**Rechargeable drive for bead-chain blinds**

**Who and why**
- We supply a large blind manufacturer that renews its orders in yearly talks. Its customers want to motorise the blinds they already own, many of them in rented homes.
- The drive hangs on the wall and pulls the blind's own chain.
- 50,000 a year. Use common sizes of bought parts, so that second sources exist between talks.

**Chain**
- Endless, 6 mm pitch, beads 3.6 to 4.5 mm. It can't be opened, and owners fit it without tools.
- Payload: 2.5 kg hanging on one strand. Both strands together pull up to 35 N.
- At least 40 mm/s of chain at that payload, on a half-charged battery.
- The blind stays put without power.
- The drive stops within 20 mm of its taught ends.

**Use**
- One opening and one closing a day, 2 m of chain each, for five years.
- Two months between charges. Recharge overnight (10 h) from a 5 V, 1 A USB-C plug.
- Control by Bluetooth Low Energy, and by hand on the drive.
- Indoors, 0 to 45 °C.

**Size and mounting**
- At most 230 mm high, 60 mm wide and 45 mm off the wall; at most 300 g.
- Goes up without drilling. Two 3 mm wall screws must also be possible.

**Our shop**
- We mould small plastic goods and assemble them by hand.
- Our presses take moulds with two slides at most.
- Assembly has no shimming or adjusting.

---

## What 2.5 kg on a chain asks

The payload pulls 2.5 × 9.81 = 24.5 N on one strand. I add about 12% for the blind's friction, which makes 27.5 N. The shaft and the wall mounting see both strands, 35 N upward.

Sixteen pockets at 6 mm pitch give a pitch radius of 96 / 2π = 15.28 mm. The sprocket then needs 27.5 N × 15.28 mm = 0.42 N m.

## Four choices that set the layout

| Choice | Taken | Alternative, and why it loses |
|---|---|---|
| Sprocket axis | Square to the wall | Parallel to it: 40 mm chain guard + 2 plate + 2 wall + 1 pad = 45 mm, with nothing left for play or draft |
| Pockets | 16 | 12 give 38 mm/s with the same reducer; 20 need 27.5 N × 19.1 mm = 0.53 N m, above the rated torque |
| First gear stage | Worm | Spur gears throughout, 63% efficient: the payload turns the motor back with 0.375 N m × 0.63 / 213 = 1.1 mN m, against 0.95 mN m of motor drag, so the blind can creep down |
| Cell | Below the motor | Beside the gear case: 45 over its feet + 18.6 + 4 for walls = 67.6 mm wide |

From the bottom up come the charging socket, the cell, the upright motor and the reducer, with the sprocket in front of it. The boards lie in front of the cell and motor.

## Getting an endless chain in, and its beads out

The pockets open to the front, so the owner lays the loop over the teeth. A guard of 20 mm radius surrounds the lower half and leaves 3.4 mm to the teeth for the cord. A 3.6 mm bead that had cleared the 16.6 mm teeth would reach 20.2 mm, so the guard overlaps it by 0.2 mm. The guard rises only to the beads' middle, because the loop has to pass over it.

A slack bead can stay in its pocket and be carried round. A stripper therefore lies in the sprocket's cord groove and lifts beads out on both sides. A taut strand with 4.5 mm beads passes it with 0.23 mm to spare. Guard and stripper both sit on the shell, whose hole has 0.2 mm of play round the gear lid's spigot. That can use up the guard's overlap and all but 0.03 mm of the stripper's margin, so a closer fit there has to be worked out before release.

## From the motor to 0.42 N m

The motor is a brushed 370-size, wound for one lithium cell. The reducer has three stages:

- single-start worm on 25 teeth, module 0.6
- 9 on 24 teeth, module 0.7
- 10 on 32 teeth, module 0.7

Together they give 213:1. Efficiency is 0.48 × 0.9 × 0.9 × 0.96 = 0.37.

- **Rated:** (1.8 − 0.24) A × 3.95 mN m/A × 213 × 0.37 = 0.49 N m.
- **Peak:** the current limit of 2.44 A gives 0.69 N m, or 45 N at the chain.
- **Speed:** lifting the payload without the blind's friction takes 1.43 A. The circuit's 0.70 ohm leaves 2.7 V, so the sprocket turns at 30.5 rpm and moves 49 mm/s. Friction brings that down to 47 mm/s.

The worm's lead angle is 5.7°. Its friction angle in grease is about 6.1° at a coefficient of 0.1. That margin is thin, but the motor's drag adds to it, and the bridge shorts the motor at rest while the cell has charge.

## Shafts, thrust and the gear case

The chain pulls 5.5 mm in front of the front bush's middle. The two bushes stand 14.9 mm apart, so the front one takes 35 × 20.4 / 14.9 = 48 N from the chain, and about 10 N from the gear's teeth. Over 6 × 4 mm that is 2.4 MPa, at under 10 mm/s of sliding. Oiled bronze bears about 10 MPa, so it is enough.

At the current limit the worm thrusts with 14 N. A 692 ball bearing at its outer end takes this both ways, held between the worm's nose and a clip, so the motor's own bearings don't carry it.

Bearing and clip sit on a journal of the worm, since a motor shaft that carried them would have to be 24.6 mm long and grooved, a special order. The worm is pressed on a plain shaft that stands 12 mm out of the motor, and grips 3.7 mm of it. At the current limit the motor gives (2.44 − 0.24) A × 3.95 mN m/A = 8.7 mN m, or 8.7 N at the surface of the 2 mm shaft. Over 23 mm² and at a friction of 0.1 that needs 3.7 MPa of pressure; a press of 0.02 mm gives over 100.

Acetal grows when warm. I open the worm's centres by 0.1 mm, to 10.6 mm, which gives 0.15 mm of backlash and needs no adjusting.

Case and lid are glass-filled nylon, since they hold the gear centres. Two pegs align them.

## Holding to the wall

Two foam pads of 46 × 70 mm carry 35 N / 6,440 mm² = 5.4 kPa in shear. The chain stands 25 mm off the wall, which adds 875 N mm / 154,600 mm³ = 5.7 kPa of tension at the lower edge. A stall puts 45 N between the strands; with the other 35 − 27.5 = 7.5 N they carry, that makes 53 N and raises both by half. After each run the drive backs off 2 mm, so the blind's own clutch holds the load. A blind without a clutch needs the screws, for which the base has two tabs. That breaks the rule of no drilling, so I ask the buyer: may such blinds be screwed up, or do they drop out of the offer?

## Cell, boards and leads

A 2 m lift takes 43 s at 1.58 A, friction included. If lowering costs as much, a day takes 38 mAh at most. An 800 mAh cell would last 21 days. One 3,000 mAh 18650 cell covers 60 days and leaves about 720 mAh for standby, or 0.5 mA. That holds for a new cell; the allowance after five years of ageing has to be worked out.

The main board carries the radio, motor bridge, current limit, lamp and two switches. The charging board holds the USB-C socket and a 0.5 A charger. Of all these the model shows only the switches and the socket; the rest must still be placed on the boards. Two motor, three cell and four link leads join them through keyed plugs. None crosses a moving joint or enters the chain's chamber, and a clip keeps pull off the motor's terminals.

There is no encoder. The controller times each run and corrects it by the motor speed it works out from voltage and current. Its error adds up, so two Hall sensors must count the worm wheel's turns both ways from a magnet in it; one turn is 96 / (2.67 × 3.2) = 11 mm of chain. Their place and leads have to be worked out.

## What each piece is made of

At 50,000 a year, moulds and pressing dies suit most pieces.

| Pieces | Material | Process and what it asks |
|---|---|---|
| Base, front shell, cap, button strip | ABS | Moulded; 2 mm skins, 1.4 mm frame in the button strip; slides in the shell (one) and cap (two) |
| Light pipe | PC | Moulded, parted at its shoulder |
| Sprocket | Acetal | Moulded; two slides form the cord groove |
| Chain stripper | PA6 | Moulded, parted through its blade |
| Gear case, lid | PA6-GF30 | Moulded; one slide for the motor's face |
| Worm | Brass C360 | Turned in one chucking, the journal last |
| Worm wheel | Acetal | Moulded disc, leaning teeth hobbed |
| Two pinions and their wheels | Sintered steel | Pressed, sintered and oiled, the second pinion's teeth hardened; module 0.7, since powder doesn't fill smaller pinion teeth |
| Output shaft | 11SMnPb30 | Turned, two flats milled |
| Boards | FR4 | Etched, reflowed; the motor's and cell's sockets then soldered by hand |
| Pads | Foam | Die cut |

Bought: motor, cell, bushes, grooved pins, ball bearing, clip, washer, screws, capacitor, switches and connectors. The motor's shaft is plain and short. Which stock motor has 12 mm of it has to be worked out, and whether a stock rotor has enough end play to keep the thrust off the motor's own bearings; I ask for 0.6 mm.

## Assembly and service

1. Press the worm on the motor shaft down to the fixture's stop, then add bearing and clip.
2. Lay the motor in the gear case and screw it down. Drop in the three gear groups, grease them and screw on the lid.
3. Screw the gearmotor to the base and lay in the cell.
4. Fit light pipe, buttons and boards in the front shell. Plug in the leads while it lies beside the base, then drive four screws from behind.
5. Fit sprocket and stripper together, then washer and screw. Stick the pads on the back.
6. The owner lays in the chain and slides the cap down until it snaps.

The rear screws lie clear of the pads, but to change the cell the drive must leave the wall and the sprocket must come off, since it stands in front of the shell's chain well.

## The drive waits for a turn counter and a stock motor

The model that follows doesn't have the counter yet. It alters the worm wheel and the main board, and may alter the gear case. Shaft length and end play decide which motor we order. So both hold up the drive's release, as do the shell's fit on the spigot, the parts still to be placed on the boards and the tests below. The buyer's answer on blinds without a clutch doesn't alter the drive, but that miss stays open until it comes.

## Verdict on the brief

| Target | Verdict |
|---|---|
| 2.5 kg, 35 N on both strands | Torque met: 0.49 N m rated against 0.42; the pads' hold at 35 N, and at 53 N in a stall, to be tested |
| 40 mm/s | Met: 47 mm/s at 3.7 V, with friction |
| Holds without power | To be tested; thin friction margin; if it slips, a thicker worm must lower the lead angle |
| Within 20 mm of taught ends | Missed; timing drifts, so the ends will need teaching again; to be tested once turns are counted |
| Two months a charge | To be tested; standby must stay under 0.5 mA, and lower as the cell ages |
| Recharge in 10 h | To be tested; 6 h at 0.5 A plus the taper |
| Five years | To be tested; about 44 motor hours |
| 0 to 45 °C | To be tested, above all speed with cold grease and cell, and the pads' hold at 45 °C; charging stops outside this range |
| Endless chain, 3.6 to 4.5 mm beads, no tools | Fits by nominal size, but the shell's play on the spigot must be cut; hold and release of a slack loop and force on the cap to be tested |
| 230 × 60 × 45 mm | Met: 209 × 52 × 39 mm with pads |
| 300 g | Met: 256 g |
| No drilling; screws possible | Screws fit by size; strength of the tabs and hold of the pads to be tested; pads only for blinds with a clutch, so missed for the others |
| Bluetooth and hand control | Two buttons provided; the radio isn't in the model yet, and its range is to be tested |
| Two slides at most, no adjusting | Met |
| Common bought parts | Missed for the motor, as no stock type is known yet to have the shaft length and end play; second sources for the sintered bushes to be confirmed; met for the rest |

design.py (build123d, millimetres) builds the pieces and their assembly, and ends with product, the parts list, where each made piece names the folder of its shop programs. Its other words: bodies: what moves as one, the first standing still; joins: how the copies of a body hold; joints: a tree, each at 0 in the pose drawn; after: joints that move first; holds_by: the pair that keeps a setting, or hand, or load; couples: gears, screws, belts and cables; followers: pushed along until they touch; cables: drawn only; order: each copy with the way it comes from, and how far; show: about six seconds of the product at work; stands: false if it is held, hung or bolted down; mounted: what a wall, door or bench holds; comes_out: pulls right out; bends: pressed aside as the other moves; limbs: a latch, tab or flap that bends as part of its piece; yearly: how many are made in a year; spec: the ratings, loads, sizes and flows of such a product; drives: what moves each axis; tools: tool points with their payload. Part 1 of 2:

FILE: design.py
"""Rechargeable bead-chain blind drive: a 370 motor turns a chain sprocket through a 213:1 worm and spur reducer."""

import functools
import math

from build123d import *


# Housing, gears and boards are drawn lying on their backs: X across, Y the height above the lower tab's tip, Z the depth from the back face.

# Outer body
LENGTH, WIDTH, DEPTH = 209, 52, 38
WALL, DRAFT = 2, 2
BODY_MID, BODY_HALF = 105.7, 93.3
END_RATIO = 0.67  # height of the elliptical ends over the half width
CORNER, CORNER_FROM, CORNER_POWER = 17, 21, 2.4  # front corners: width, the depth at which they begin, fullness
DOME, DOME_FROM = 14.5, 18

# Base and tabs
PLATE = 2
TAB_W, TAB_EDGE_R, TAB_ROOT_RS = 11.2, 0.6, (8, 5.5)  # root blends of the lower and the upper tab
TAB_HOLE, TAB_HOLE_Y = 3.6, 203.5
TAB_SLOT, TAB_SLOT_Y = (6.2, 3.2), 7
LIP, LIP_TOP, LIP_PLAY, LIP_BREAK = 1.2, 5, 0.2, 10  # the lip is broken beside the screw bosses
RIB = 1.2
PAD, PAD_YS, PAD_CORNER = (46, 70, 1), (76.5, 148.5), 2  # adhesive pads on the back

# Front face
RECESS, RECESS_Y, RECESS_DEEP = (40, 19), 71.3, 0.6
BUTTON_D, BUTTON_YS, BUTTON_GAP = 12, (75.6, 60.6), 0.3
LAMP_D, LAMP_Y = 3, 86
MARK_D, MARK_Y, MARK_DEEP, MARK_CROWN = 10.5, 146.7, 0.4, (8, 0.3)
SEAM_Y, SEAM_ANGLE, SEAM_R, SEAM_GAP = 138.6, 25, 5, 0.15
PORT, PORT_Z, PORT_FLOOR = (15, 8.5), 25, 18.5  # takes a USB-C plug's overmould, 12.35 x 6.5
PORT_MOUTH, PORT_WALL = (9.2, 3.5), 1.4  # for a USB-C receptacle

# Chain and sprocket: standard blind chain of 6 mm pitch, beads up to 4.5 mm
CHAIN_PITCH, BEAD_D, CORD_D = 6, 3.6, 1.4
CHAIN_Z, STRAND_BEADS = 24, 17
AXIS_Y = 170
POCKETS, POCKET_D, POCKET_FLANK = 16, 4.6, 15
PITCH_R = POCKETS * CHAIN_PITCH / (2 * math.pi)
POCKET_R = 15  # inside the pitch circle, so that a short chain finds its own circle on the flanks and does not wedge
GROOVE_R = 12.5  # below the pockets' floors, so that the stripper's horns pass under the beads
SPROCKET_R, SPROCKET_T, SPROCKET_RIM_R, SPROCKET_HUB_D, SPROCKET_WEB, GROOVE_W, TOOTH_CHAMFER = 16.6, 6, 11, 10, 2, 1.8, 0.7
SPROCKET_Z = CHAIN_Z - SPROCKET_T / 2
HUB_FACE, HUB_LIP, HUB_LIP_D = 29.5, 0.9, 4.5
CHAIN_HOLE, CHAIN_HOLE_X, CHAIN_HOLE_Z, CHAIN_HOLE_FROM = (8, 7.2), 16.3, 24.5, 186.5

# Chain stripper, on two pegs over the sprocket
STRIPPER_R, STRIPPER_HALF, STRIPPER_TOP, STRIPPER_T, STRIPPER_LAND, FENCE_FROM = GROOVE_R + 0.25, 12.8, 191, 1.3, 0.5, 182.8
PEGS, PEG_D, PEG_L, PEG_PRESS, PEG_HUB_D = [(-6.8, 189), (6.8, 189)], 2.6, 5, 0.15, 5

# Deck under the cap, with the chain guard
DECK_Z, DECK_T = CHAIN_Z, 1.6
GUARD_R = 20  # the cord passes the sprocket's teeth with beads of 4.5 on it, so the loop is laid in by hand
WELL_HALF, WELL_FLOOR, WELL_T = 18.2, 20.6, 1.3
WELL_CORNER_Y, WELL_TOP_Y = 189.5, 195
HOOK_YS, HOOK_L, HOOK_X, HOOK_TIP_X, HOOK_T, HOOK_PLAY = (157, 180.5), 5, 18.6, 21.3, 1.3, 0.15
RAIL_X, RAIL_FROM, RAIL_T, RAIL_DRAFT, RAIL_LEAD = 20.2, 149, 1.1, 0.6, (2, 4.5)  # lead-in: across, along
CAP_TAPER = 0.8
CATCH_W, CATCH_T, CATCH_Z, CATCH_TIP, CATCH_ROOT = 10, 1.6, 35.9, 120, 146
BARB, BARB_Y, BARB_RAMP, NOTCH = 1.05, 123.6, 0.7, 1
REST_X, REST_TO, REST_GAP = 6.4, 144, 0.05  # the ribs under the cap's edge

# Reducer: (teeth, module, profile shift, pressure angle)
OUTPUT_GEAR, OUTPUT_PINION = (32, 0.7, -0.4, 20), (10, 0.7, 0.4, 20)  # powder does not fill a pinion's teeth at module 0.6
MIDDLE_WHEEL, FIRST_PINION = (24, 0.7, -0.5, 20), (9, 0.7, 0.5, 20)
WORM_WHEEL = (25, 0.6, 0, 20)
PRESSURE_ANGLE, BACKLASH = WORM_WHEEL[3], 0.08
WORM_PITCH_D, WORM_L, WORM_BORE, WORM_CHAMFER, WORM_LEAD = 6, 10, 1.98, 0.5, math.pi * WORM_WHEEL[1]
WORM_D, WORM_ROOT_D = WORM_PITCH_D + 2 * WORM_WHEEL[1], WORM_PITCH_D - 2.5 * WORM_WHEEL[1]
WORM_GROOVE = WORM_LEAD / 2 - (WORM_PITCH_D - WORM_ROOT_D) * math.tan(math.radians(PRESSURE_ANGLE)) + BACKLASH / 2  # at the root
LEAD_ANGLE = math.degrees(math.atan(WORM_WHEEL[1] / WORM_PITCH_D))
NOSE_D, NOSE_L, NOSE_CHAMFER = 3.6, 2.2, 0.2
JOURNAL_D, JOURNAL_L, WORM_BORE_L = 2, 4.4, 6  # the worm carries its own bearing and clip, so the motor's shaft is plain and ends in the bore
MOTOR_X, MOTOR_Y, MOTOR_Z = -8.1, 132, 14.3  # middle of the motor's face
WORM_Y = MOTOR_Y + 8
BEARING_D, BEARING_W, BEARING_LANDS = 6, 3, (3.2, 4.9)  # ball bearing 692: outside of the inner ring, inside of the outer
BEARING_Y = WORM_Y + WORM_L + NOSE_L
E_CLIP = (1.5, 4, 0.4)  # DIN 6799: groove, outside, thickness
TRAIN_ANGLE = 22
OUTPUT_CENTRES = (OUTPUT_GEAR[0] + OUTPUT_PINION[0]) * OUTPUT_GEAR[1] / 2
FIRST_CENTRES = (MIDDLE_WHEEL[0] + FIRST_PINION[0]) * MIDDLE_WHEEL[1] / 2
OUTPUT_AT = (0, AXIS_Y)
MIDDLE_AT = (OUTPUT_CENTRES * math.sin(math.radians(TRAIN_ANGLE)), AXIS_Y - OUTPUT_CENTRES * math.cos(math.radians(TRAIN_ANGLE)))
WORM_ROOM = 0.1  # the worm's centres are opened, since its wheel is of acetal and runs in two mouldings
WHEEL_X = MOTOR_X + (WORM_PITCH_D + WORM_WHEEL[0] * WORM_WHEEL[1]) / 2 + WORM_ROOM
WHEEL_AT = (WHEEL_X, MIDDLE_AT[1] - math.sqrt(FIRST_CENTRES**2 - (WHEEL_X - MIDDLE_AT[0]) ** 2))
END_PLAY, WHEEL_GAP = 0.15, 0.7  # each gear floats by the end play either way; wheels that overlap stay 0.4 apart at the least
OUTPUT_Z, OUTPUT_W, MIDDLE_W, WORM_WHEEL_W, WHEEL_WEB = 5.75, 3, 2.4, 4, 1
MIDDLE_Z, MIDDLE_WHEEL_Z = OUTPUT_Z - 2 * END_PLAY, OUTPUT_Z + OUTPUT_W + WHEEL_GAP
OUTPUT_PINION_W, MIDDLE_FACE = MIDDLE_WHEEL_Z - MIDDLE_Z, MIDDLE_WHEEL_Z + MIDDLE_W
FIRST_Z, WORM_WHEEL_Z = MIDDLE_WHEEL_Z - 2 * END_PLAY, MIDDLE_FACE + WHEEL_GAP
WHEEL_FACE = WORM_WHEEL_Z + WORM_WHEEL_W
FIRST_PINION_W, PINION_PRESS = WHEEL_FACE - WHEEL_WEB - FIRST_Z, 0.06
SPINDLE_D, SPINDLE_L, SPINDLE_GROOVES_D = 2, 14, 2.06  # ISO 8742 grooved pin
CLUSTERS = [(MIDDLE_AT, MIDDLE_Z - END_PLAY, MIDDLE_FACE + END_PLAY), (WHEEL_AT, FIRST_Z - END_PLAY, WHEEL_FACE + END_PLAY)]  # axis, and the faces of its two bushes
SMALL_BUSH_D, SMALL_BUSH_L = 4, 3
BUSH_BORE, BUSH_D, BUSH_L, BUSH_FLANGE = 6, 8, 3, (10, 1)
SHAFT_D, SHAFT_Z, SHAFT_END, SHAFT_FLAT = 5.96, 2, HUB_FACE + END_PLAY, 2.2  # each flat's distance from the axis
COLLAR_D, GEAR_SEAT_D, GEAR_PRESS, SHAFT_CHAMFER = 7.8, 6.5, 0.08, 0.3
SPIGOT_D, SPIGOT_Z = 4.3, HUB_FACE - HUB_LIP - END_PLAY
SHAFT_THREAD, SHAFT_THREAD_L, SHAFT_DRILL_L = 3, 7, 9
WASHER = (9, 3.2, 0.8)  # ISO 7093

# Gear case and lid
CASE_Z, CASE_SPLIT, LID_Z, LID_TOP, CASE_WALL = 1.6, 10, 17.5, 19.1, 1.6
CASE_HALF, CASE_TOP, CASE_R, MOTOR_WALL, MOTOR_HOLE_D = 16.5, 184, 10, 2, 3.2
BAY_X, BAY_TO = 21.4, MOTOR_Y + 6.4  # room for the head of the motor's left screw
CRADLE_T, CRADLE_TOP, BEARING_PLAY = 1.2, 16.6, 0.04
LID_FROM, SHAFT_COLLAR_END = MOTOR_Y + MOTOR_WALL + 0.2, LID_Z - BUSH_FLANGE[1] - END_PLAY
BUSH_BOSS_D, SMALL_BUSH_BOSS_D, WHEEL_BOSS_TOP = 11.2, 6, 21.2
BUSH_PRESS, PIN_PRESS = 0.04, 0.02
# Each spindle is pressed to a stop at the end that faces the base or the lid; its other end takes the pin's length tolerance
SPINDLE_ROOM, SPINDLE_WELL = 0.5, 0.4  # from that end to the wall; the lid's hollow beyond a bush
SPINDLE_ZS = (CASE_Z + SPINDLE_ROOM, WHEEL_FACE + END_PLAY + SMALL_BUSH_L + SPINDLE_WELL - SPINDLE_ROOM - SPINDLE_L)
EAR_D, EAR_T, FOOT_D, FOOT_T = 5.2, 1.8, 5.8, 2
LID_SCREWS = [(side * x, y) for x, y in ((19.1, 144), (15.6, 182.7)) for side in (-1, 1)]
CASE_SCREWS = [(-19.6, 161), (19.6, 161)]
LID_PEGS, LID_PEG_D, LID_PEG_PLAY, LUG_D = [(-18.3, 170), (18.3, 152)], 1.8, 0.15, 4

# 370-size motor and protected 18650 cell
MOTOR_D, MOTOR_L, MOTOR_BOSS_D, MOTOR_SHAFT_D, MOTOR_SHAFT_L, MOTOR_HOLES, TERMINAL_X = 24.4, 30.8, 6.4, 2, 12, 17, 9
MOTOR_SADDLE_Y, MOTOR_PLAY, SADDLE_T = 112, 0.3, 1.4
CELL_D, CELL_L, CELL_Y, CELL_Z = 18.6, 68, 26, 11.75
CRADLE_YS, CELL_PLAY, GUSSET_L = (45, 63, 81), 0.5, 4.5
LEAD_D, CLIP_AT = 1.4, (14.5, 86, 7.5)
CELL_PAD = (12, 24, 8)

# Screws for plastics and their bosses: (pilot, clearance, boss)
SMALL, LARGE = (1.75, 2.4, 4.6), (2, 2.8, 5.2)
SHELL_SCREWS = [(side * x, y, z) for x, y, z in ((7, 189.3, 11), (18.2, 36, 18)) for side in (-1, 1)]  # z: where tower and boss meet
TOWER_D, TOWER_BORE, TOWER_T = 8, 5.4, 2

# Boards
BOARD_T, BOARD_CORNER = 1.2, 1.5
MAIN_W, MAIN_FROM, MAIN_TO, MAIN_Z = 30, 44, 123, 27
MAIN_SCREWS = [(side * 11.7, y) for y in (68, 95) for side in (-1, 1)]
CHARGER_W, CHARGER_FROM, CHARGER_TO = 30, PORT_FLOOR + PORT_WALL, 40.7
USB = (8.94, 3.2, 6.8)  # USB-C receptacle: width, height, length
CHARGER_Z = PORT_Z - USB[1] / 2 - BOARD_T
CHARGER_SCREWS = [(-11, 26.5), (11, 26.5)]
USB_AT = (0, CHARGER_FROM + 2.2)  # its mouth is 0.2 behind the recess's floor; a seated plug's overmould stops 0.45 short of the mouth
SWITCH_BODY, SWITCH_H, SWITCH_TRAVEL = (6, 6, 3.5), 5, 0.25
# JST XH and GH sockets: (poles, pitch, margin, height, back, mouth, how far the plug stands out); back and mouth from the footprint's origin
POWER2, POWER3, SIGNAL4 = (2, 2.5, 4.9, 5.75, 0, 7, 2.8), (3, 2.5, 4.9, 5.75, 0, 7, 2.8), (4, 1.25, 4.5, 4.25, 1.6, 2.45, 2)
POWER_ROW = 2.35  # from the row of pins to the socket's nearer side
MOTOR_SOCKET, CELL_SOCKET = (11, 117.75), (11, 105)  # upright on the board's back, beside the motor, where fingers reach them in the open shell
BOARD_REST_X, BOARD_REST_YS = 13.3, (101, 122)  # the shell's rib in front of these two sockets
LINK_SOCKET, CHARGER_SOCKET = (-10.5, 84, -90), (-9, CHARGER_TO - 3.3, 180)

# Button strip
STRIP_Z, STRIP_HALF, STRIP_RAIL, STRIP_BAR = 34.6, 8.9, 1.2, 4.5
ARM_L, ARM_X, ARM_W, ARM_T, BUTTON_FLANGE_D, STEM_D = 16.5, 4.2, 1.4, 1.3, 13.2, 2.6
STUD_D, STUD_HEAD = 2, (3.4, 0.7)
STUDS = [(side * ARM_X, y + way * (ARM_L + STRIP_BAR / 2)) for y, way in zip(BUTTON_YS, (1, -1)) for side in (-1, 1)]

# Light pipe
PIPE_D, PIPE_SEAT, PIPE_BOSS_D, PIPE_POCKET = 4.8, 33.8, 5.4, (2.8, 1.2)

ROOF = DEPTH - WALL
UP = (Align.CENTER, Align.CENTER, Align.MIN)


def tan(degrees):
    return math.tan(math.radians(degrees))


def level(z):
    return Plane.XY.offset(z)


def across(y):
    """A plane square to the height, whose own y is the depth; it looks downward."""
    return Plane.XZ.offset(-y)


def fall(z, start, end, power):
    """How much of a rounded edge has fallen away at depth z, from 0 at start to 1 at end."""
    return 1 - (1 - min(max((z - start) / (end - start), 0), 1) ** power) ** (1 / power)


def outline(z, half, tip, flare=0):
    """The body's outline at depth z: straight sides and elliptical ends. flare widens the lower end."""
    straight = tip - END_RATIO * half
    with BuildSketch(level(z)) as sketch:
        with BuildLine():
            top = EllipticalCenterArc((0, BODY_MID + straight), half, END_RATIO * half, start_angle=0, arc_size=180)
            bottom = EllipticalCenterArc((0, BODY_MID - straight), half + flare, END_RATIO * half, start_angle=180, arc_size=180)
            Line(top @ 1, bottom @ 0)
            Line(bottom @ 1, top @ 0)
        make_face()
    return sketch.sketch


@functools.cache
def skin(inset=0, taper=0):
    """The capsule in front of the base plate, or what lies inset inside it; taper opens its sides downward."""
    front = DEPTH - inset
    depths = [PLATE - inset / 2, 4, 7, 12, 17] + [CORNER_FROM + (front - CORNER_FROM) * u for u in (0, 0.24, 0.44, 0.62, 0.77, 0.88, 0.955, 0.99, 1)]
    sections = []
    for z in depths:
        lean = inset + (z - PLATE) * tan(DRAFT)
        half = WIDTH / 2 - lean - (CORNER - inset) * fall(z, CORNER_FROM, front, CORNER_POWER)
        tip = BODY_HALF - lean - (DOME - inset) * fall(z, DOME_FROM, front, 2)
        sections.append(outline(z, half, tip, 2 * (tip - END_RATIO * half) * tan(taper)))
    with BuildPart() as body:
        loft(sections)
    return body.part


def posts(places, tip, root, d, draft=0.7):
    """Round posts of diameter d at depth tip, that thicken toward depth root."""
    radii = (d / 2, d / 2 + abs(root - tip) * tan(draft))
    with BuildPart() as part:
        with Locations(*[(x, y, min(tip, root)) for x, y in places]):
            Cone(*(radii if tip < root else radii[::-1]), abs(root - tip), align=UP)
    return part.part


def bores(places, mouth, end, d, lead=0.3):
    """Straight holes from depth mouth to depth end, with a lead-in."""
    with BuildPart() as part:
        with Locations(*[Location((x, y, mouth), (0 if end > mouth else 180, 0, 0)) for x, y in places]):
            Cylinder(d / 2, abs(end - mouth), align=UP)
            if lead:
                Cone(d / 2 + lead, d / 2, lead, align=UP)
    return part.part


def pilots(places, mouth, end, d):
    """Cored holes, d at the mouth, for screws that cut their own thread."""
    with BuildPart() as part:
        add(posts(places, end, mouth, d - 2 * (end - mouth) * tan(0.6), 0.6))
        add(posts(places, mouth + 0.4, mouth, d - 0.2, 45))
    return part.part


def rib(x0, x1, y0, y1, root, tip, draft=0.6):
    """A rib or block with these sizes at depth root, that thins toward depth tip."""
    with BuildPart() as part:
        with BuildSketch(Plane(origin=((x0 + x1) / 2, (y0 + y1) / 2, root), x_dir=(1, 0, 0), z_dir=(0, 0, 1 if tip > root else -1))):
            Rectangle(abs(x1 - x0), abs(y1 - y0))
        extrude(amount=abs(tip - root), taper=draft)
    return part.part


def side_profile(points, x0, x1):
    """A prism through (height, depth) points, from x0 to x1."""
    with BuildPart() as part:
        with BuildSketch(Plane.YZ.offset(x0)):
            with BuildLine():
                Polyline(*points, close=True)
            make_face()
        extrude(amount=x1 - x0, dir=(1, 0, 0))
    return part.part


def cap_zone(grow=0):
    """All that lies on the cap's side of the seam, and grow more."""
    y = lambda z: SEAM_Y + (DEPTH - z) * tan(SEAM_ANGLE) - grow / math.cos(math.radians(SEAM_ANGLE))
    low, high, top = DECK_Z - grow, 2 * DEPTH, LENGTH + WIDTH
    with BuildPart() as zone:
        with BuildSketch(Plane.YZ) as side:
            Polygon((y(low), low), (top, low), (top, high), (y(high), high), align=None)
            fillet(side.vertices().group_by(Axis.Y)[0].sort_by(Axis.X)[0], SEAM_R + grow)
        extrude(amount=2 * WIDTH, both=True)
    return zone.part


def chain_well(grow=0):
    """The well in the deck whose lower half guards the chain; grown, it runs out through the top."""
    r, half, more = GUARD_R + grow, WELL_HALF + grow, 20 * bool(grow)
    neck = AXIS_Y + math.sqrt(r**2 - half**2)
    with BuildPart() as well:
        with BuildSketch(level(DECK_Z + 1)):
            with BuildLine():
                guard = ThreePointArc((-half, neck), (0, AXIS_Y - r), (half, neck))
                top = ThreePointArc((half, WELL_CORNER_Y + more), (0, WELL_TOP_Y + more), (-half, WELL_CORNER_Y + more))
                Line(guard @ 1, top @ 0)
                Line(top @ 1, guard @ 0)
            make_face()
        extrude(amount=WELL_FLOOR - grow - DECK_Z - 1, taper=1)
    return well.part


def chain_holes():
    """Half in the shell and half in the cap, so that an endless chain can be laid in."""
    with BuildPart() as holes:
        with BuildSketch(across(CHAIN_HOLE_FROM)):
            with Locations((-CHAIN_HOLE_X, CHAIN_HOLE_Z), (CHAIN_HOLE_X, CHAIN_HOLE_Z)):
                SlotOverall(*CHAIN_HOLE, rotation=90)
        extrude(amount=-20)
    return holes.part


def rail_top(y):
    """Depth of the face of the cap's rails, which thicken upward and draw in under the hooks."""
    return DECK_Z + SEAM_GAP + RAIL_T + (y - RAIL_FROM) * tan(RAIL_DRAFT)


def hook_windows():
    """The openings under the hooks, through which the mould forms their undersides."""
    with BuildPart() as windows:
        for y in HOOK_YS:
            under = rail_top(y + HOOK_L / 2) + HOOK_PLAY
            for side in (-1, 1):
                inner = RAIL_X - 2 * HOOK_PLAY
                add(rib(side * (inner - 0.04), side * (HOOK_TIP_X + 0.3), y - HOOK_L / 2 - 0.3, y + HOOK_L / 2 + 0.3, under - 4, under))
    return windows.part


def catch_window():
    """The opening in the bulkhead that the cap's catch passes."""
    return rib(-CATCH_W / 2 - 1, CATCH_W / 2 + 1, SEAM_Y - 0.1, CATCH_ROOT + 2, DEPTH + 2, DEPTH - 8, 3)


def port_pocket():
    with BuildPart() as pocket:
        with BuildSketch(across(PORT_FLOOR - 10).reverse()):
            with Locations((0, -PORT_Z)):
                SlotOverall(PORT[0] + 0.2, PORT[1] + 0.2)
        extrude(amount=10, taper=1)
        with BuildSketch(across(PORT_FLOOR)):
            with Locations((0, PORT_Z)):
                SlotOverall(*PORT_MOUTH)
        extrude(amount=-PORT_WALL - 0.3)
    return pocket.part


@functools.cache
def shell_room():
    """The inside of the front shell, with its bosses standing in it."""
    with BuildPart() as room:
        add(skin(WALL))
        add(cap_zone(DECK_T), mode=Mode.SUBTRACT)
        add(chain_well(WELL_T), mode=Mode.SUBTRACT)
        add(rib(-CATCH_W / 2 - 0.5, CATCH_W / 2 + 0.5, SEAM_Y - 3, SEAM_Y + 2, DEPTH - 8, ROOF, 1))
        # Walls behind the chain holes and the plug recess
        for side in (-1, 1):
            add(rib(side * (WELL_HALF - 1), side * WIDTH / 2, CHAIN_HOLE_FROM - WELL_T, LENGTH, DECK_Z, WELL_FLOOR - WELL_T, 1), mode=Mode.SUBTRACT)
        add(rib(-PORT[0] / 2 - 1.6, PORT[0] / 2 + 1.6, 0, PORT_FLOOR + PORT_WALL, DEPTH, PORT_Z - PORT[1] / 2 - 1.4, 0.6), mode=Mode.SUBTRACT)
        for x, y, z in SHELL_SCREWS:
            add(posts([(x, y)], z, DEPTH, LARGE[2]), mode=Mode.SUBTRACT)
        # Ribs tie the lower bosses to the side walls
        for x, y, z in SHELL_SCREWS[2:]:
            add(rib(x, math.copysign(WIDTH / 2, x), y - 0.7, y + 0.7, DEPTH, z + 1), mode=Mode.SUBTRACT)
        add(posts([(0, LAMP_Y)], PIPE_SEAT, DEPTH, PIPE_BOSS_D), mode=Mode.SUBTRACT)
        add(posts(MAIN_SCREWS, MAIN_Z + BOARD_T, DEPTH, SMALL[2]), mode=Mode.SUBTRACT)
        add(posts(CHARGER_SCREWS, CHARGER_Z + BOARD_T, DEPTH, SMALL[2]), mode=Mode.SUBTRACT)
        # A rib bears the main board's edge while the plugs of motor and cell are pushed in
        add(rib(BOARD_REST_X, BOARD_REST_X + RIB + 0.1, *BOARD_REST_YS, DEPTH, MAIN_Z + BOARD_T), mode=Mode.SUBTRACT)
    return room.part


def make_front_shell(staked=True):
    with BuildPart() as shell:
        add(skin())
        add(cap_zone(), mode=Mode.SUBTRACT)
        add(chain_well(), mode=Mode.SUBTRACT)
        # Two ribs bear the cap's edge beside the catch, so that the barb keeps its whole bite
        for side in (-1, 1):
            add(rib(side * REST_X, side * (REST_X + RIB + 0.2), SEAM_Y, REST_TO, DECK_Z + 1.5, ROOF - REST_GAP))
        add(side_profile([(REST_TO - 2.4, ROOF), (REST_TO, ROOF - 1), (REST_TO, ROOF)], -CATCH_W, CATCH_W), mode=Mode.SUBTRACT)
        add(shell_room(), mode=Mode.SUBTRACT)
        # Oval recess with the button and indicator holes
        with BuildSketch(level(DEPTH + 0.3)):
            with Locations((0, RECESS_Y)):
                SlotOverall(RECESS[0] + 0.5, RECESS[1] + 0.5, rotation=90)
        with BuildSketch(level(DEPTH - RECESS_DEEP)):
            with Locations((0, RECESS_Y)):
                SlotOverall(RECESS[0] - 1, RECESS[1] - 1, rotation=90)
        loft(mode=Mode.SUBTRACT)
        add(bores([(0, y) for y in BUTTON_YS], ROOF, DEPTH, BUTTON_D + 2 * BUTTON_GAP), mode=Mode.SUBTRACT)
        add(bores([(0, LAMP_Y)], PIPE_SEAT, DEPTH, LAMP_D), mode=Mode.SUBTRACT)
        add(port_pocket(), mode=Mode.SUBTRACT)
        add(chain_holes(), mode=Mode.SUBTRACT)
        # The gear lid's spigot centres the guard on the sprocket
        add(bores([OUTPUT_AT], WELL_FLOOR - WELL_T, WELL_FLOOR, BUSH_BOSS_D + 0.4), mode=Mode.SUBTRACT)
        # Pegs for the stripper
        add(bores(PEGS, WELL_FLOOR, WELL_FLOOR + PEG_L - 0.4, PEG_D, 0))
        add(posts(PEGS, WELL_FLOOR + PEG_L, WELL_FLOOR + PEG_L - 0.4, PEG_D - 0.8, 45))
        # Hooks for the cap's rails, window and notch for its catch
        for y in HOOK_YS:
            for side in (-1, 1):
                add(rib(side * HOOK_X, side * HOOK_TIP_X, y - HOOK_L / 2, y + HOOK_L / 2, DECK_Z, rail_top(y + HOOK_L / 2) + HOOK_PLAY + HOOK_T))
        add(hook_windows(), mode=Mode.SUBTRACT)
        add(catch_window(), mode=Mode.SUBTRACT)
        add(side_profile([(CATCH_TIP, ROOF), (BARB_Y + BARB_RAMP, ROOF), (BARB_Y + 0.03, ROOF + NOTCH), (BARB_Y - 1.6, ROOF + NOTCH)], -CATCH_W / 2 - 0.5, CATCH_W / 2 + 0.5), mode=Mode.SUBTRACT)
        # Pilot holes
        for (x, y, z), deep in zip(SHELL_SCREWS, (8, 8, 15.2, 15.2)):
            add(pilots([(x, y)], z, z + deep, LARGE[0]), mode=Mode.SUBTRACT)
        add(pilots(MAIN_SCREWS, MAIN_Z + BOARD_T, ROOF - 0.2, SMALL[0]), mode=Mode.SUBTRACT)
        add(pilots(CHARGER_SCREWS, CHARGER_Z + BOARD_T, ROOF - 1.6, SMALL[0]), mode=Mode.SUBTRACT)
        # Studs, heat-staked over the button strip
        head_d, head_t = STUD_HEAD
        proud = head_t if staked else head_t * (head_d / STUD_D) ** 2
        add(bores(STUDS, STRIP_Z - proud, ROOF + 0.5, STUD_D, 0))
        if staked:
            add(bores(STUDS, STRIP_Z - head_t, STRIP_Z, head_d, 0))
    return shell.part


def catch_tongue():
    """The cap's snap: a thumb on the mark pushes the cap up with about 12 N, and the barb's ramp bends the tongue in by 0.95."""
    back = CATCH_Z - CATCH_T
    points = [(CATCH_TIP, back + 0.4), (BARB_Y, back), (CATCH_ROOT - 3, back), (CATCH_ROOT, ROOF + 0.1), (CATCH_ROOT, ROOF + 1), (SEAM_Y + 0.25, ROOF + 1), (SEAM_Y + 0.15, CATCH_Z),
              (BARB_Y + BARB_RAMP, CATCH_Z), (BARB_Y, CATCH_Z + BARB), (BARB_Y - 0.8, CATCH_Z + BARB), (CATCH_TIP, CATCH_Z - 0.3)]
    return side_profile(points, -CATCH_W / 2, CATCH_W / 2)


def cap_rails():
    """Their ends are bevelled in depth and sideways, so that a cap started 1.5 aside finds the hooks."""
    wide, long = RAIL_LEAD
    with BuildPart() as rails:
        add(side_profile([(RAIL_FROM - 1, DECK_Z - 1), (LENGTH, DECK_Z - 1), (LENGTH, rail_top(LENGTH)), (RAIL_FROM + 1, rail_top(RAIL_FROM + 1)), (RAIL_FROM - 0.5, DECK_Z + 0.7)], RAIL_X, WIDTH))
        with BuildSketch(level(DECK_Z)):
            Polygon((RAIL_X, RAIL_FROM - 1), (RAIL_X + wide, RAIL_FROM - 1), (RAIL_X, RAIL_FROM - 1 + long), align=None)
        extrude(amount=2 * RAIL_T, both=True, mode=Mode.SUBTRACT)
        mirror(about=Plane.YZ)
    return rails.part


def make_cap():
    with BuildPart() as room:
        add(skin(WALL, CAP_TAPER))
        add(cap_rails(), mode=Mode.SUBTRACT)
    with BuildPart() as cap:
        add(skin())
        add(cap_zone(-SEAM_GAP), mode=Mode.INTERSECT)
        add(room, mode=Mode.SUBTRACT)
        add(chain_holes(), mode=Mode.SUBTRACT)
        # The edge is filled out square over the catch
        add(side_profile([(SEAM_Y + 0.2, CATCH_Z - 0.5), (SEAM_Y + 3, CATCH_Z - 0.5), (SEAM_Y + 3, DEPTH - 0.2), (SEAM_Y + 0.27, DEPTH - 0.2)], -CATCH_W / 2, CATCH_W / 2))
        add(catch_tongue())
        # Thumb mark, with a crowned floor
        with Locations((0, MARK_Y, DEPTH - MARK_DEEP)):
            Cone(MARK_D / 2 - 2 * MARK_DEEP, MARK_D / 2 + 2 * MARK_DEEP, 2 * MARK_DEEP, align=UP, mode=Mode.SUBTRACT)
        with BuildSketch(Plane(origin=(0, MARK_Y, DEPTH - MARK_DEEP), x_dir=(1, 0, 0), z_dir=(0, -1, 0))):
            with BuildLine():
                crown = TangentArc((0, MARK_CROWN[1]), (MARK_CROWN[0] / 2, 0), tangent=(1, 0))
                Polyline(crown @ 1, (0, 0), crown @ 0)
            make_face()
        revolve(axis=Axis((0, MARK_Y, 0), (0, 0, 1)))
    return cap.part


def case_outline(z, inset=0, bottom=MOTOR_Y):
    with BuildSketch(level(z)) as sketch:
        with Locations((0, bottom)):
            Rectangle(2 * (CASE_HALF - inset), CASE_TOP - inset - bottom, align=(Align.CENTER, Align.MIN))
        fillet(sketch.vertices().group_by(Axis.Y)[-1], CASE_R - inset)
        with Locations((0, bottom)):
            Rectangle(BAY_X - inset, BAY_TO - inset - bottom, align=(Align.MAX, Align.MIN))
    return sketch.sketch


def make_base():
    with BuildPart() as base:
        with BuildSketch() as plate:
            add(outline(0, WIDTH / 2, BODY_HALF))
            with Locations((0, LENGTH / 2)):
                SlotOverall(LENGTH, TAB_W, rotation=90)
            for end, radius in zip((BODY_MID - BODY_HALF, BODY_MID + BODY_HALF), TAB_ROOT_RS):
                fillet([v for v in plate.vertices() if abs(abs(v.X) - TAB_W / 2) < 0.01 and abs(v.Y - end) < 1], radius)
        extrude(amount=PLATE)
        # The tabs' edges are rounded; the body's rim stays square under the shell
        fillet(base.edges().group_by(Axis.Z)[-1], TAB_EDGE_R)
        extrude(outline(0, WIDTH / 2, BODY_HALF), amount=PLATE)
        with BuildSketch():
            with Locations((0, TAB_HOLE_Y)):
                Circle(TAB_HOLE / 2)
            with Locations((0, TAB_SLOT_Y)):
                SlotOverall(*TAB_SLOT, rotation=90)
        extrude(amount=PLATE, mode=Mode.SUBTRACT)
        # Lip that locates the shell
        rim = lambda z, inset: outline(z, WIDTH / 2 - inset, BODY_HALF - inset)
        outer, lean = WALL + LIP_PLAY, (LIP_TOP - PLATE) * tan(DRAFT)
        with BuildPart() as lip:
            loft([rim(PLATE, outer), rim(LIP_TOP - 0.4, outer + lean), rim(LIP_TOP, outer + lean + 0.3)], ruled=True)
            loft([rim(PLATE, outer + LIP + lean), rim(LIP_TOP, outer + LIP + lean / 2)], mode=Mode.SUBTRACT)
            for y in (SHELL_SCREWS[2][1], CASE_SCREWS[0][1]):
                add(rib(-WIDTH / 2, WIDTH / 2, y - LIP_BREAK / 2, y + LIP_BREAK / 2, LIP_TOP, PLATE, 2), mode=Mode.SUBTRACT)
        # Seat of the gear case, and the rib that takes the chain's pull
        extrude(case_outline(CASE_Z, -0.1, MOTOR_Y - 0.2), amount=PLATE - CASE_Z, mode=Mode.SUBTRACT)
        add(rib(-2.5, 2.5, CASE_TOP + 0.1, CASE_TOP + 0.1 + RIB + 0.2, PLATE, CASE_SPLIT - 2))
        add(rib(-RIB / 2, RIB / 2, CASE_TOP + 1, BODY_MID + BODY_HALF - outer - 0.8, PLATE, CASE_SPLIT - 2.5))
        add(posts(CASE_SCREWS, CASE_SPLIT - FOOT_T, PLATE, LARGE[2]))
        add(bores(CASE_SCREWS, CASE_SPLIT - FOOT_T, PLATE - 0.6, LARGE[0]), mode=Mode.SUBTRACT)
        # Saddles of the cell and the motor
        for x, z, d, ys, start, length in ((0, CELL_Z, CELL_D, CRADLE_YS, CELL_Y, CELL_L), (MOTOR_X, MOTOR_Z, MOTOR_D + 2 * MOTOR_PLAY, [MOTOR_SADDLE_Y], MOTOR_Y - MOTOR_L - MOTOR_PLAY, MOTOR_L + 1)):
            for y in ys:
                add(rib(x - d / 2 - 1.5, x + d / 2 + 1.5, y - SADDLE_T / 2, y + SADDLE_T / 2, PLATE, CELL_Z - 2))
                add(rib(-WIDTH / 2 + outer + 0.8, x - d / 2, y - RIB / 2, y + RIB / 2, PLATE, LIP_TOP - 0.5))
                add(rib(x + d / 2, WIDTH / 2 - outer - 0.8, y - RIB / 2, y + RIB / 2, PLATE, LIP_TOP - 0.5))
            with Locations(Location((x, start, z), (-90, 0, 0))):
                Cylinder(d / 2, length, align=UP, mode=Mode.SUBTRACT)
        # The cell's end stops, with gussets against a drop
        for y, way in ((CELL_Y - CELL_PLAY, -1), (CELL_Y + CELL_L + CELL_PLAY, 1)):
            add(rib(-6, 6, y, y + way * RIB, PLATE, CELL_Z - 3))
            for x in (-3.5, 3.5):
                add(rib(x - RIB / 2, x + RIB / 2, y + way * RIB / 2, y + way * GUSSET_L, PLATE, CELL_Z - 4))
        # Clip that pinches the two motor leads, so that no pull reaches the terminals
        (x, y, z), grip = CLIP_AT, LEAD_D - 0.05
        add(rib(x - grip - 2, x + grip + 2, y - RIB / 2, y + RIB / 2, PLATE, z + 2))
        add(rib(x - grip, x + grip, y - RIB, y + RIB, z + 2.1, z - LEAD_D / 2), mode=Mode.SUBTRACT)
        # Towers for the rear screws
        for x, y, z in SHELL_SCREWS:
            add(posts([(x, y)], z, PLATE, TOWER_D, 1))
            add(posts([(x, y)], z - TOWER_T, 0, TOWER_BORE, 1), mode=Mode.SUBTRACT)
            add(bores([(x, y)], z - TOWER_T, z, LARGE[1], 0), mode=Mode.SUBTRACT)
    return base.part


def ears(z, places, d):
    """Round lugs on the gear case's outline, each with a neck toward the case's middle."""
    with BuildSketch(level(z)) as sketch:
        for x, y in places:
            toward = Vector(math.copysign(CASE_HALF - CASE_R, x), min(y, CASE_TOP - CASE_R)) - Vector(x, y)
            with Locations(Location((x, y), math.degrees(math.atan2(toward.Y, toward.X)))):
                Circle(d / 2)
                Rectangle(d, d, align=(Align.MIN, Align.CENTER))
    return sketch.sketch


def bearing_cradle(inset=0):
    """The tower that holds the worm's bearing, or what lies inset inside it."""
    half, y0, y1 = BEARING_D / 2 + CRADLE_T + 0.15 - inset, BEARING_Y - CRADLE_T - 0.15 + inset, BEARING_Y + BEARING_W + CRADLE_T + 0.15 - inset
    return rib(MOTOR_X - half, MOTOR_X + half, y0, y1, CASE_Z + (0 if inset else CASE_WALL / 2), MOTOR_Z - BEARING_D / 2 - inset if inset else CRADLE_TOP)


def open_seat(y, length, d, flare):
    """A round seat on the worm's axis, from height y upward, that opens to the front."""
    r, high = d / 2, LID_TOP - MOTOR_Z
    with BuildPart() as seat:
        with BuildSketch(across(y)):
            with Locations((MOTOR_X, MOTOR_Z)):
                Circle(r)
                Polygon((-r, 0), (r, 0), (r + flare, high), (-r - flare, high), align=None)
        extrude(amount=-length)
    return seat.part


def make_gear_case():
    floor, high = CASE_Z + CASE_WALL, CASE_SPLIT - CASE_Z
    with BuildPart() as case:
        extrude(case_outline(CASE_SPLIT, 0, MOTOR_Y + 0.5), amount=-high, taper=1)
        extrude(ears(CASE_SPLIT, LID_SCREWS, EAR_D), amount=-7, taper=1)
        extrude(ears(CASE_SPLIT, CASE_SCREWS, FOOT_D), amount=-FOOT_T)
        # Two pegs locate the lid
        extrude(ears(CASE_SPLIT, LID_PEGS, LUG_D), amount=-FOOT_T)
        add(bores(LID_PEGS, CASE_SPLIT, CASE_SPLIT + EAR_T - 0.3, LID_PEG_D, 0))
        add(posts(LID_PEGS, CASE_SPLIT + EAR_T, CASE_SPLIT + EAR_T - 0.3, LID_PEG_D - 0.6, 45))
        # The motor's wall is flat on the motor's side
        with BuildSketch(across(MOTOR_Y)):
            edge = [(CASE_HALF - abs(z - CASE_SPLIT) * tan(1), z) for z in (CASE_Z, CASE_SPLIT, LID_TOP)]
            Polygon(*edge, *[(CASE_HALF - BAY_X - x, z) for x, z in edge[::-1]], align=None)
        extrude(amount=-MOTOR_WALL - 0.1)
        add(side_profile([(MOTOR_Y + MOTOR_WALL + 0.04, CASE_SPLIT), (MOTOR_Y + 5, CASE_SPLIT), (MOTOR_Y + 5, LID_TOP), (MOTOR_Y + MOTOR_WALL - 0.05, LID_TOP)], -BAY_X, CASE_HALF), mode=Mode.SUBTRACT)
        extrude(case_outline(CASE_SPLIT, CASE_WALL, MOTOR_Y + MOTOR_WALL + 0.04), amount=floor - CASE_SPLIT, taper=1, mode=Mode.SUBTRACT)
        # The motor's pilot drops into a slot, and two screws hold its face
        add(open_seat(MOTOR_Y, MOTOR_WALL + 0.2, MOTOR_BOSS_D + 0.06, 0.3), mode=Mode.SUBTRACT)
        with BuildSketch(across(MOTOR_Y)):
            with Locations((MOTOR_X, MOTOR_Z)), GridLocations(MOTOR_HOLES, 0, 2, 1):
                Circle(MOTOR_HOLE_D / 2)
        extrude(amount=-MOTOR_WALL - 0.2, mode=Mode.SUBTRACT)
        # The worm's bearing drops in with it; two cheeks bear on its outer ring and take the thrust either way, and a rib ties them to the motor's wall
        add(bearing_cradle())
        add(rib(MOTOR_X - RIB / 2, MOTOR_X + RIB / 2, MOTOR_Y + MOTOR_WALL / 2, BEARING_Y - 0.5, floor, CASE_SPLIT - 0.5))
        add(bearing_cradle(CRADLE_T), mode=Mode.SUBTRACT)
        add(open_seat(BEARING_Y - 2 * CRADLE_T, BEARING_W + 4 * CRADLE_T, BEARING_LANDS[1], 0.1), mode=Mode.SUBTRACT)
        add(open_seat(BEARING_Y - BEARING_PLAY / 2, BEARING_W + BEARING_PLAY, BEARING_D + BEARING_PLAY, 0.1), mode=Mode.SUBTRACT)
        half = BEARING_D / 2 + 0.35
        add(rib(MOTOR_X - half, MOTOR_X + half, BEARING_Y - 0.35, BEARING_Y + BEARING_W + 0.35, CRADLE_TOP, CRADLE_TOP - 0.6, 30), mode=Mode.SUBTRACT)
        # Seats of the bushes; each stops on its flange or a shoulder, and is shut in when the lid is on
        add(posts([OUTPUT_AT], CASE_Z + BUSH_L, floor, BUSH_BOSS_D, 1))
        add(bores([OUTPUT_AT], CASE_Z + BUSH_L, CASE_Z, BUSH_D - BUSH_PRESS), mode=Mode.SUBTRACT)
        for at, seat, far_seat in CLUSTERS:
            add(posts([at], seat, floor, SMALL_BUSH_BOSS_D, 1))
            add(bores([at], seat, seat - SMALL_BUSH_L, SMALL_BUSH_D - PIN_PRESS), mode=Mode.SUBTRACT)
        add(bores([MIDDLE_AT], floor, CASE_Z, SMALL_BUSH_D - 1, 0), mode=Mode.SUBTRACT)
        add(posts([WHEEL_AT], floor, FIRST_Z, SMALL_BUSH_D - 1, 1), mode=Mode.SUBTRACT)
        add(bores(LID_SCREWS, CASE_SPLIT, CASE_SPLIT - 5.8, SMALL[0]), mode=Mode.SUBTRACT)
        add(bores(CASE_SCREWS, CASE_SPLIT, CASE_SPLIT - FOOT_T, LARGE[1], 0), mode=Mode.SUBTRACT)
    return case.part


def make_gear_lid():
    with BuildPart() as lid:
        extrude(case_outline(CASE_SPLIT, 0, LID_FROM), amount=LID_TOP - CASE_SPLIT, taper=1)
        extrude(ears(CASE_SPLIT, LID_SCREWS, EAR_D), amount=EAR_T)
        extrude(ears(CASE_SPLIT, LID_PEGS, LUG_D), amount=EAR_T)
        add(bores(LID_PEGS, CASE_SPLIT, CASE_SPLIT + EAR_T, LID_PEG_D + LID_PEG_PLAY, 0), mode=Mode.SUBTRACT)
        extrude(case_outline(CASE_SPLIT, CASE_WALL, MOTOR_Y), amount=LID_Z - CASE_SPLIT, taper=1, mode=Mode.SUBTRACT)
        # Trough over the worm
        with BuildSketch(across(LID_FROM)):
            with Locations((MOTOR_X, MOTOR_Z)):
                Circle(WORM_D / 2 + 0.3)
        extrude(amount=LID_FROM - WORM_Y - WORM_L - 1, mode=Mode.SUBTRACT)
        # A pad shuts the worm's bearing in
        add(rib(MOTOR_X - 2, MOTOR_X + 2, BEARING_Y, BEARING_Y + BEARING_W, LID_Z, MOTOR_Z + (BEARING_D + BEARING_PLAY) / 2))
        # Seats of the bushes
        add(posts([OUTPUT_AT], LID_Z + BUSH_L, LID_TOP, BUSH_BOSS_D, 2))
        add(bores([OUTPUT_AT], LID_Z, LID_Z + BUSH_L, BUSH_D - BUSH_PRESS), mode=Mode.SUBTRACT)
        add(posts([WHEEL_AT], WHEEL_BOSS_TOP, LID_TOP, SMALL_BUSH_BOSS_D - 0.1, 2))
        for at, far_seat, seat in CLUSTERS:
            add(posts([at], seat, LID_Z, SMALL_BUSH_BOSS_D, 1))
            add(bores([at], seat, seat + SMALL_BUSH_L, SMALL_BUSH_D - PIN_PRESS), mode=Mode.SUBTRACT)
            add(posts([at], max(LID_Z, seat + SMALL_BUSH_L + SPINDLE_WELL), seat, SMALL_BUSH_D - 1, 1), mode=Mode.SUBTRACT)
        add(bores(LID_SCREWS, CASE_SPLIT, CASE_SPLIT + EAR_T, SMALL[1], 0), mode=Mode.SUBTRACT)
    return lid.part


def tip_r(gear):
    """A small pinion's tips are shortened, so that they keep a land."""
    count, module, shift, pressure_angle = gear
    return (count / 2 + 1 + shift - 0.15 * (count < 12)) * module


def teeth(z, gear, turn=0, less=0):
    """An involute gear's outline at depth z, with a tooth on its X axis; less comes off its diameters and off each tooth's thickness."""
    count, module, shift, pressure_angle = gear
    pitch, angle = count * module / 2, math.radians(pressure_angle)
    base, root, tip = pitch * math.cos(angle), pitch - (1.25 - shift) * module - less / 2, tip_r(gear) - less / 2
    involute = lambda a: math.tan(a) - a
    thick = module * (math.pi / 2 + 2 * shift * math.tan(angle)) - BACKLASH / 2 - less
    flank = lambda r: thick / (2 * pitch) + involute(angle) - involute(math.acos(min(base / r, 1)))
    # Below the mating tooth's reach the flank flares into the root
    knee = max(base, root + 0.45 * module)
    half = lambda r: flank(r) + 0.12 * module / root * max((knee - r) / (knee - root), 0) ** 2
    spans = [(root, knee), (knee, tip)]
    with BuildSketch(level(z)) as sketch:
        with BuildLine():
            for k in range(count):
                middle, step = math.radians(turn) + 2 * math.pi * k / count, 2 * math.pi / count
                at = lambda r, a: (r * math.cos(middle + a), r * math.sin(middle + a))
                for side in (-1, 1):
                    for r0, r1 in spans:
                        ThreePointArc(*[at(r, side * half(r)) for r in (r0, (r0 + r1) / 2, r1)])
                ThreePointArc(at(tip, -half(tip)), at(tip, 0), at(tip, half(tip)))
                ThreePointArc(at(root, half(root)), at(root - 0.03, step / 2), at(root, step - half(root)))
        make_face()
    return sketch.sketch


def make_output_gear():
    with BuildPart() as gear:
        extrude(teeth(0, OUTPUT_GEAR), amount=OUTPUT_W)
        add(bores([(0, 0)], OUTPUT_W, 0, GEAR_SEAT_D, 0), mode=Mode.SUBTRACT)
    return gear.part


def make_middle_gear():
    with BuildPart() as gear:
        extrude(teeth(0, OUTPUT_PINION), amount=OUTPUT_PINION_W)
        extrude(teeth(OUTPUT_PINION_W, MIDDLE_WHEEL), amount=MIDDLE_W)
        add(bores([(0, 0)], 0, OUTPUT_PINION_W + MIDDLE_W, SPINDLE_D), mode=Mode.SUBTRACT)
    return gear.part


def make_first_pinion():
    """Steel, since it takes a stall and a pull on the chain; its teeth run on into the worm wheel and key it."""
    with BuildPart() as gear:
        extrude(teeth(0, FIRST_PINION), amount=FIRST_PINION_W)
        add(bores([(0, 0)], 0, FIRST_PINION_W, SPINDLE_D), mode=Mode.SUBTRACT)
    return gear.part


def pinion_socket():
    """The worm wheel's toothed socket, which is pressed on the pinion up to its web, and the hole that the spindle passes."""
    with BuildPart() as socket:
        extrude(teeth(0, FIRST_PINION, less=PINION_PRESS), amount=WORM_WHEEL_W - WHEEL_WEB)
        Cone(tip_r(FIRST_PINION) + 0.2, tip_r(FIRST_PINION) - 0.4, 0.35, align=UP)
        add(bores([(0, 0)], 0, WORM_WHEEL_W, SPINDLE_D + 0.3, 0))
    return socket.part


def make_worm_wheel():
    """The wheel's teeth lean at the worm's lead angle."""
    lean = lambda z: math.degrees((WORM_WHEEL_Z + z - MOTOR_Z) * tan(LEAD_ANGLE) / (WORM_WHEEL[0] * WORM_WHEEL[1] / 2))
    with BuildPart() as gear:
        loft([teeth(z, WORM_WHEEL, lean(z)) for z in (0, WORM_WHEEL_W)], ruled=True)
        add(pinion_socket(), mode=Mode.SUBTRACT)
    return gear.part


def make_worm():
    """Single start, right-handed; greased, its lead angle of 5.7 degrees holds the blind without power. Its nose bears on the inner ring of its bearing."""
    r0, r1 = WORM_ROOT_D / 2, WORM_D / 2 + 0.1
    w0, w1 = WORM_GROOVE / 2, WORM_GROOVE / 2 + (r1 - r0) * tan(PRESSURE_ANGLE)
    with BuildPart() as groove:
        with BuildLine() as path:
            Helix(WORM_LEAD, WORM_LEAD, r0)
        with BuildSketch(Plane.XZ):
            Polygon((r0, -w0), (r1, -w1), (r1, w1), (r0, w0), align=None)
        sweep(path=path.line, is_frenet=True)
    with BuildPart() as worm:
        Cylinder(WORM_D / 2, WORM_L, align=UP, rotation=(0, 0, 100))
        chamfer(worm.edges().filter_by(GeomType.CIRCLE), WORM_CHAMFER)
        for k in range(-1, math.ceil(WORM_L / WORM_LEAD) + 1):
            with Locations((0, 0, k * WORM_LEAD)):
                add(groove.part, mode=Mode.SUBTRACT)
        add(bores([(0, 0)], WORM_L, WORM_L + NOSE_L, NOSE_D, 0))
        chamfer(worm.edges().sort_by(Axis.Z)[-1], NOSE_CHAMFER)
        # Journal for the bearing, with a groove for the clip
        add(bores([(0, 0)], WORM_L + NOSE_L, WORM_L + NOSE_L + JOURNAL_L, JOURNAL_D, 0))
        chamfer(worm.edges().sort_by(Axis.Z)[-1], NOSE_CHAMFER)
        with BuildSketch(level(WORM_L + NOSE_L + BEARING_W)):
            Circle(JOURNAL_D)
            Circle(E_CLIP[0] / 2, mode=Mode.SUBTRACT)
        extrude(amount=E_CLIP[2] + 0.05, mode=Mode.SUBTRACT)
        # Blind bore, pressed on the motor's shaft
        add(bores([(0, 0)], 0, WORM_BORE_L, WORM_BORE), mode=Mode.SUBTRACT)
    return worm.part


def shaft_profile():
    """(radius, depth) along the output shaft: rear journal, knurled gear seat, collar, front journal, spigot."""
    r, seat, collar, c = SHAFT_D / 2, (GEAR_SEAT_D + GEAR_PRESS) / 2, COLLAR_D / 2, SHAFT_CHAMFER
    return [(r - c, SHAFT_Z), (r, SHAFT_Z + c), (r, OUTPUT_Z), (seat, OUTPUT_Z + 0.5), (seat, OUTPUT_Z + OUTPUT_W), (collar, OUTPUT_Z + OUTPUT_W),
            (collar, SHAFT_COLLAR_END), (r, SHAFT_COLLAR_END), (r, SPIGOT_Z - c), (r - c, SPIGOT_Z), (SPIGOT_D / 2, SPIGOT_Z), (SPIGOT_D / 2, SHAFT_END)]


def make_output_shaft():
    with BuildPart() as shaft:
        with BuildSketch(Plane.XZ):
            Polygon((0, SHAFT_Z), *shaft_profile(), (0, SHAFT_END), align=None)
        revolve(axis=Axis.Z)
        # Two flats drive the sprocket, which lies between their shoulders and a washer on the shaft's end
        with Locations((0, 0, SPROCKET_Z)), PolarLocations(SHAFT_FLAT, 2):
            Box(SHAFT_D, SHAFT_D, SHAFT_END, align=(Align.MIN, Align.CENTER, Align.MIN), mode=Mode.SUBTRACT)
        add(bores([(0, 0)], SHAFT_END, SHAFT_END - SHAFT_THREAD_L, SHAFT_THREAD, 0.15), mode=Mode.SUBTRACT)
        add(bores([(0, 0)], SHAFT_END, SHAFT_END - SHAFT_DRILL_L, SHAFT_THREAD - 0.5, 0), mode=Mode.SUBTRACT)
    return shaft.part

def make_sprocket():
    """Drawn about the chain's plane. The pockets are open to the front, so that an endless chain is laid in over the teeth."""
    back, hub_face = -SPROCKET_T / 2, HUB_FACE - CHAIN_Z
    r, mouth = POCKET_D / 2, POCKET_D / 2 * (1 + tan(POCKET_FLANK))
    with BuildPart() as sprocket:
        with BuildSketch(level(back)):
            Circle(SPROCKET_R)
            Circle(SPROCKET_RIM_R, mode=Mode.SUBTRACT)
        extrude(amount=SPROCKET_T)
        chamfer(sprocket.faces().sort_by(Axis.Z)[-1].outer_wire().edges(), TOOTH_CHAMFER)
        with BuildSketch(level(back)):
            with PolarLocations(POCKET_R, POCKETS):
                Circle(r)
                Polygon((0, -r), (r, -mouth), (r, mouth), (0, r), align=None)
        extrude(amount=SPROCKET_T, mode=Mode.SUBTRACT)
        # Groove for the cord and the stripper
        with BuildSketch():
            Circle(SPROCKET_R + 1)
            Circle(GROOVE_R, mode=Mode.SUBTRACT)
        extrude(amount=GROOVE_W / 2, both=True, mode=Mode.SUBTRACT)
        # Web, spokes and hub
        Cylinder(SPROCKET_RIM_R + 0.5, SPROCKET_WEB)
        with BuildSketch(level(back)):
            Circle(SPROCKET_HUB_D / 2)
            with PolarLocations(0, 8):
                Rectangle(SPROCKET_RIM_R + 0.5, RIB, align=(Align.MIN, Align.CENTER))
        extrude(amount=SPROCKET_T)
        add(posts([(0, 0)], hub_face, -back, SPROCKET_HUB_D - 0.4, 2))
        with BuildSketch(level(back)):
            Circle(SHAFT_D / 2 + 0.05)
            Rectangle(2 * SHAFT_FLAT + 0.1, 2 * SHAFT_D, mode=Mode.INTERSECT)
        extrude(amount=hub_face - HUB_LIP - back, mode=Mode.SUBTRACT)
        # Only the shaft's spigot passes the lip, so the sprocket cannot go on back to front
        add(bores([(0, 0)], back, hub_face, HUB_LIP_D, 0), mode=Mode.SUBTRACT)
    return sprocket.part


def make_chain_stripper():
    """Drawn about the chain's plane, and alike from both sides. Its horns lie in the sprocket's groove and lift the beads out; its fences lead them to the holes."""
    horn = AXIS_Y + math.sqrt(STRIPPER_R**2 - (STRIPPER_HALF - STRIPPER_LAND) ** 2)
    high = CHAIN_Z - WELL_FLOOR
    with BuildPart() as stripper:
        with BuildSketch():
            with Locations((0, horn)):
                Rectangle(2 * STRIPPER_HALF, STRIPPER_TOP - horn, align=(Align.CENTER, Align.MIN))
            with Locations(OUTPUT_AT):
                Circle(STRIPPER_R, mode=Mode.SUBTRACT)
        extrude(amount=STRIPPER_T / 2)
        for side in (-1, 1):
            add(rib(side * (STRIPPER_HALF - STRIPPER_T), side * STRIPPER_HALF, FENCE_FROM, STRIPPER_TOP, 0, high, 1))
        add(posts(PEGS, high, 0, PEG_HUB_D, 1))
        # The flats of hexagonal sockets crush on the round pegs
        with BuildSketch():
            with Locations(*PEGS):
                RegularPolygon((PEG_D - PEG_PRESS) / 2, 6, major_radius=False)
        extrude(amount=high, mode=Mode.SUBTRACT)
        add(posts(PEGS, high - 0.5, high, PEG_D - 0.4, 45), mode=Mode.SUBTRACT)
        mirror(about=Plane.XY)
    return stripper.part


def make_button_strip():
    """Two buttons, each on two springy arms, in a frame."""
    top, bottom = BUTTON_YS[0] + ARM_L, BUTTON_YS[1] - ARM_L
    buttons = [(0, y) for y in BUTTON_YS]
    with BuildPart() as strip:
        with BuildSketch(level(STRIP_Z)):
            with Locations((0, (top + bottom) / 2)):
                RectangleRounded(2 * STRIP_HALF, top - bottom + 2 * STRIP_BAR, 2)
                RectangleRounded(2 * (STRIP_HALF - STRIP_RAIL), top - bottom, 0.6, mode=Mode.SUBTRACT)
            with Locations(*STUDS):
                Circle(STUD_D / 2 + 0.08, mode=Mode.SUBTRACT)
        extrude(amount=ROOF - STRIP_Z)
        with BuildSketch(level(STRIP_Z)):
            for y, way in zip(BUTTON_YS, (1, -1)):
                with Locations((0, y + way * ARM_L / 2)):
                    with GridLocations(2 * ARM_X, 0, 2, 1):
                        Rectangle(ARM_W, ARM_L)
            with Locations(*buttons):
                Circle(BUTTON_FLANGE_D / 2)
        extrude(amount=ARM_T)
        add(posts(buttons, DEPTH, STRIP_Z + ARM_T, BUTTON_D - 0.1, 1))
        fillet(strip.edges().group_by(Axis.Z)[-1], 0.6)
        add(posts(buttons, DEPTH - 1.3, STRIP_Z, BUTTON_D - 2.8, 2), mode=Mode.SUBTRACT)
        add(posts(buttons, MAIN_Z + BOARD_T + SWITCH_H, DEPTH - 1.3, STEM_D, 1))
    return strip.part


def make_light_pipe():
    """Its stem is pressed into the shell; its foot stands over the lamp, so that the board shuts it in."""
    pocket_d, pocket_deep = PIPE_POCKET
    foot, face, r = MAIN_Z + BOARD_T + END_PLAY, DEPTH - RECESS_DEEP, LAMP_D / 2 + 0.025
    with BuildPart() as pipe:
        with BuildSketch(Plane.XZ):
            Polygon((0, foot + pocket_deep), (pocket_d / 2 - 0.1, foot + pocket_deep), (pocket_d / 2, foot), (PIPE_D / 2 - 0.1, foot), (PIPE_D / 2, PIPE_SEAT),
                    (r, PIPE_SEAT), (r, face - 0.2), (r - 0.2, face), (0, face), align=None)
        revolve(axis=Axis.Z)
    return pipe.part


def bare_board(width, y0, y1, screws):
    with BuildPart() as board:
        with BuildSketch():
            with Locations((0, (y0 + y1) / 2)):
                RectangleRounded(width, y1 - y0, BOARD_CORNER)
            with Locations(*screws):
                Circle(SMALL[1] / 2, mode=Mode.SUBTRACT)
        extrude(amount=BOARD_T)
    return board.part


def make_main_board():
    return bare_board(MAIN_W, MAIN_FROM, MAIN_TO, MAIN_SCREWS)


def make_charging_board():
    return bare_board(CHARGER_W, CHARGER_FROM, CHARGER_TO, CHARGER_SCREWS)


def foam(width, length, thick):
    with BuildPart() as pad:
        with BuildSketch():
            RectangleRounded(width, length, PAD_CORNER)
        extrude(amount=thick)
    return pad.part


def make_adhesive_pad():
    return foam(*PAD)


def make_cell_pad():
    return foam(*CELL_PAD)


# Bought parts


def make_motor_can():
    """Can, magnets and brush cap; the shaft points along Z from the face."""
    with BuildPart() as can:
        with Locations((0, 0, -MOTOR_L)):
            Cylinder(MOTOR_D / 2, MOTOR_L, align=UP)
        fillet(can.edges().filter_by(GeomType.CIRCLE), 0.6)
        add(bores([(0, 0)], -MOTOR_L - 2, 1.7, MOTOR_BOSS_D, 0))
        add(bores([(0, 0)], -MOTOR_L + 3, -4, 16.6, 0), mode=Mode.SUBTRACT)
        add(bores([(0, 0)], -MOTOR_L - 1, 1.7, MOTOR_SHAFT_D + 0.04, 0), mode=Mode.SUBTRACT)
        add(bores([(-MOTOR_HOLES / 2, 0), (MOTOR_HOLES / 2, 0)], 0, -3.8, 3, 0), mode=Mode.SUBTRACT)
        with Locations((0, 0, -MOTOR_L - 1.5)):
            with GridLocations(2 * TERMINAL_X, 0, 2, 1):
                Box(0.4, 2, 3)
    return can.part


def make_motor_rotor():
    """Shaft, three-pole armature and commutator."""
    with BuildPart() as rotor:
        with BuildSketch(level(-21)):
            Circle(8)
            with PolarLocations(7, 3):
                Rectangle(6, 1.6, mode=Mode.SUBTRACT)
        extrude(amount=15)
        add(bores([(0, 0)], -MOTOR_L + 3.1, -4.1, 5, 0))
        add(bores([(0, 0)], -MOTOR_L - 0.8, MOTOR_SHAFT_L, MOTOR_SHAFT_D, 0))
    return rotor.part
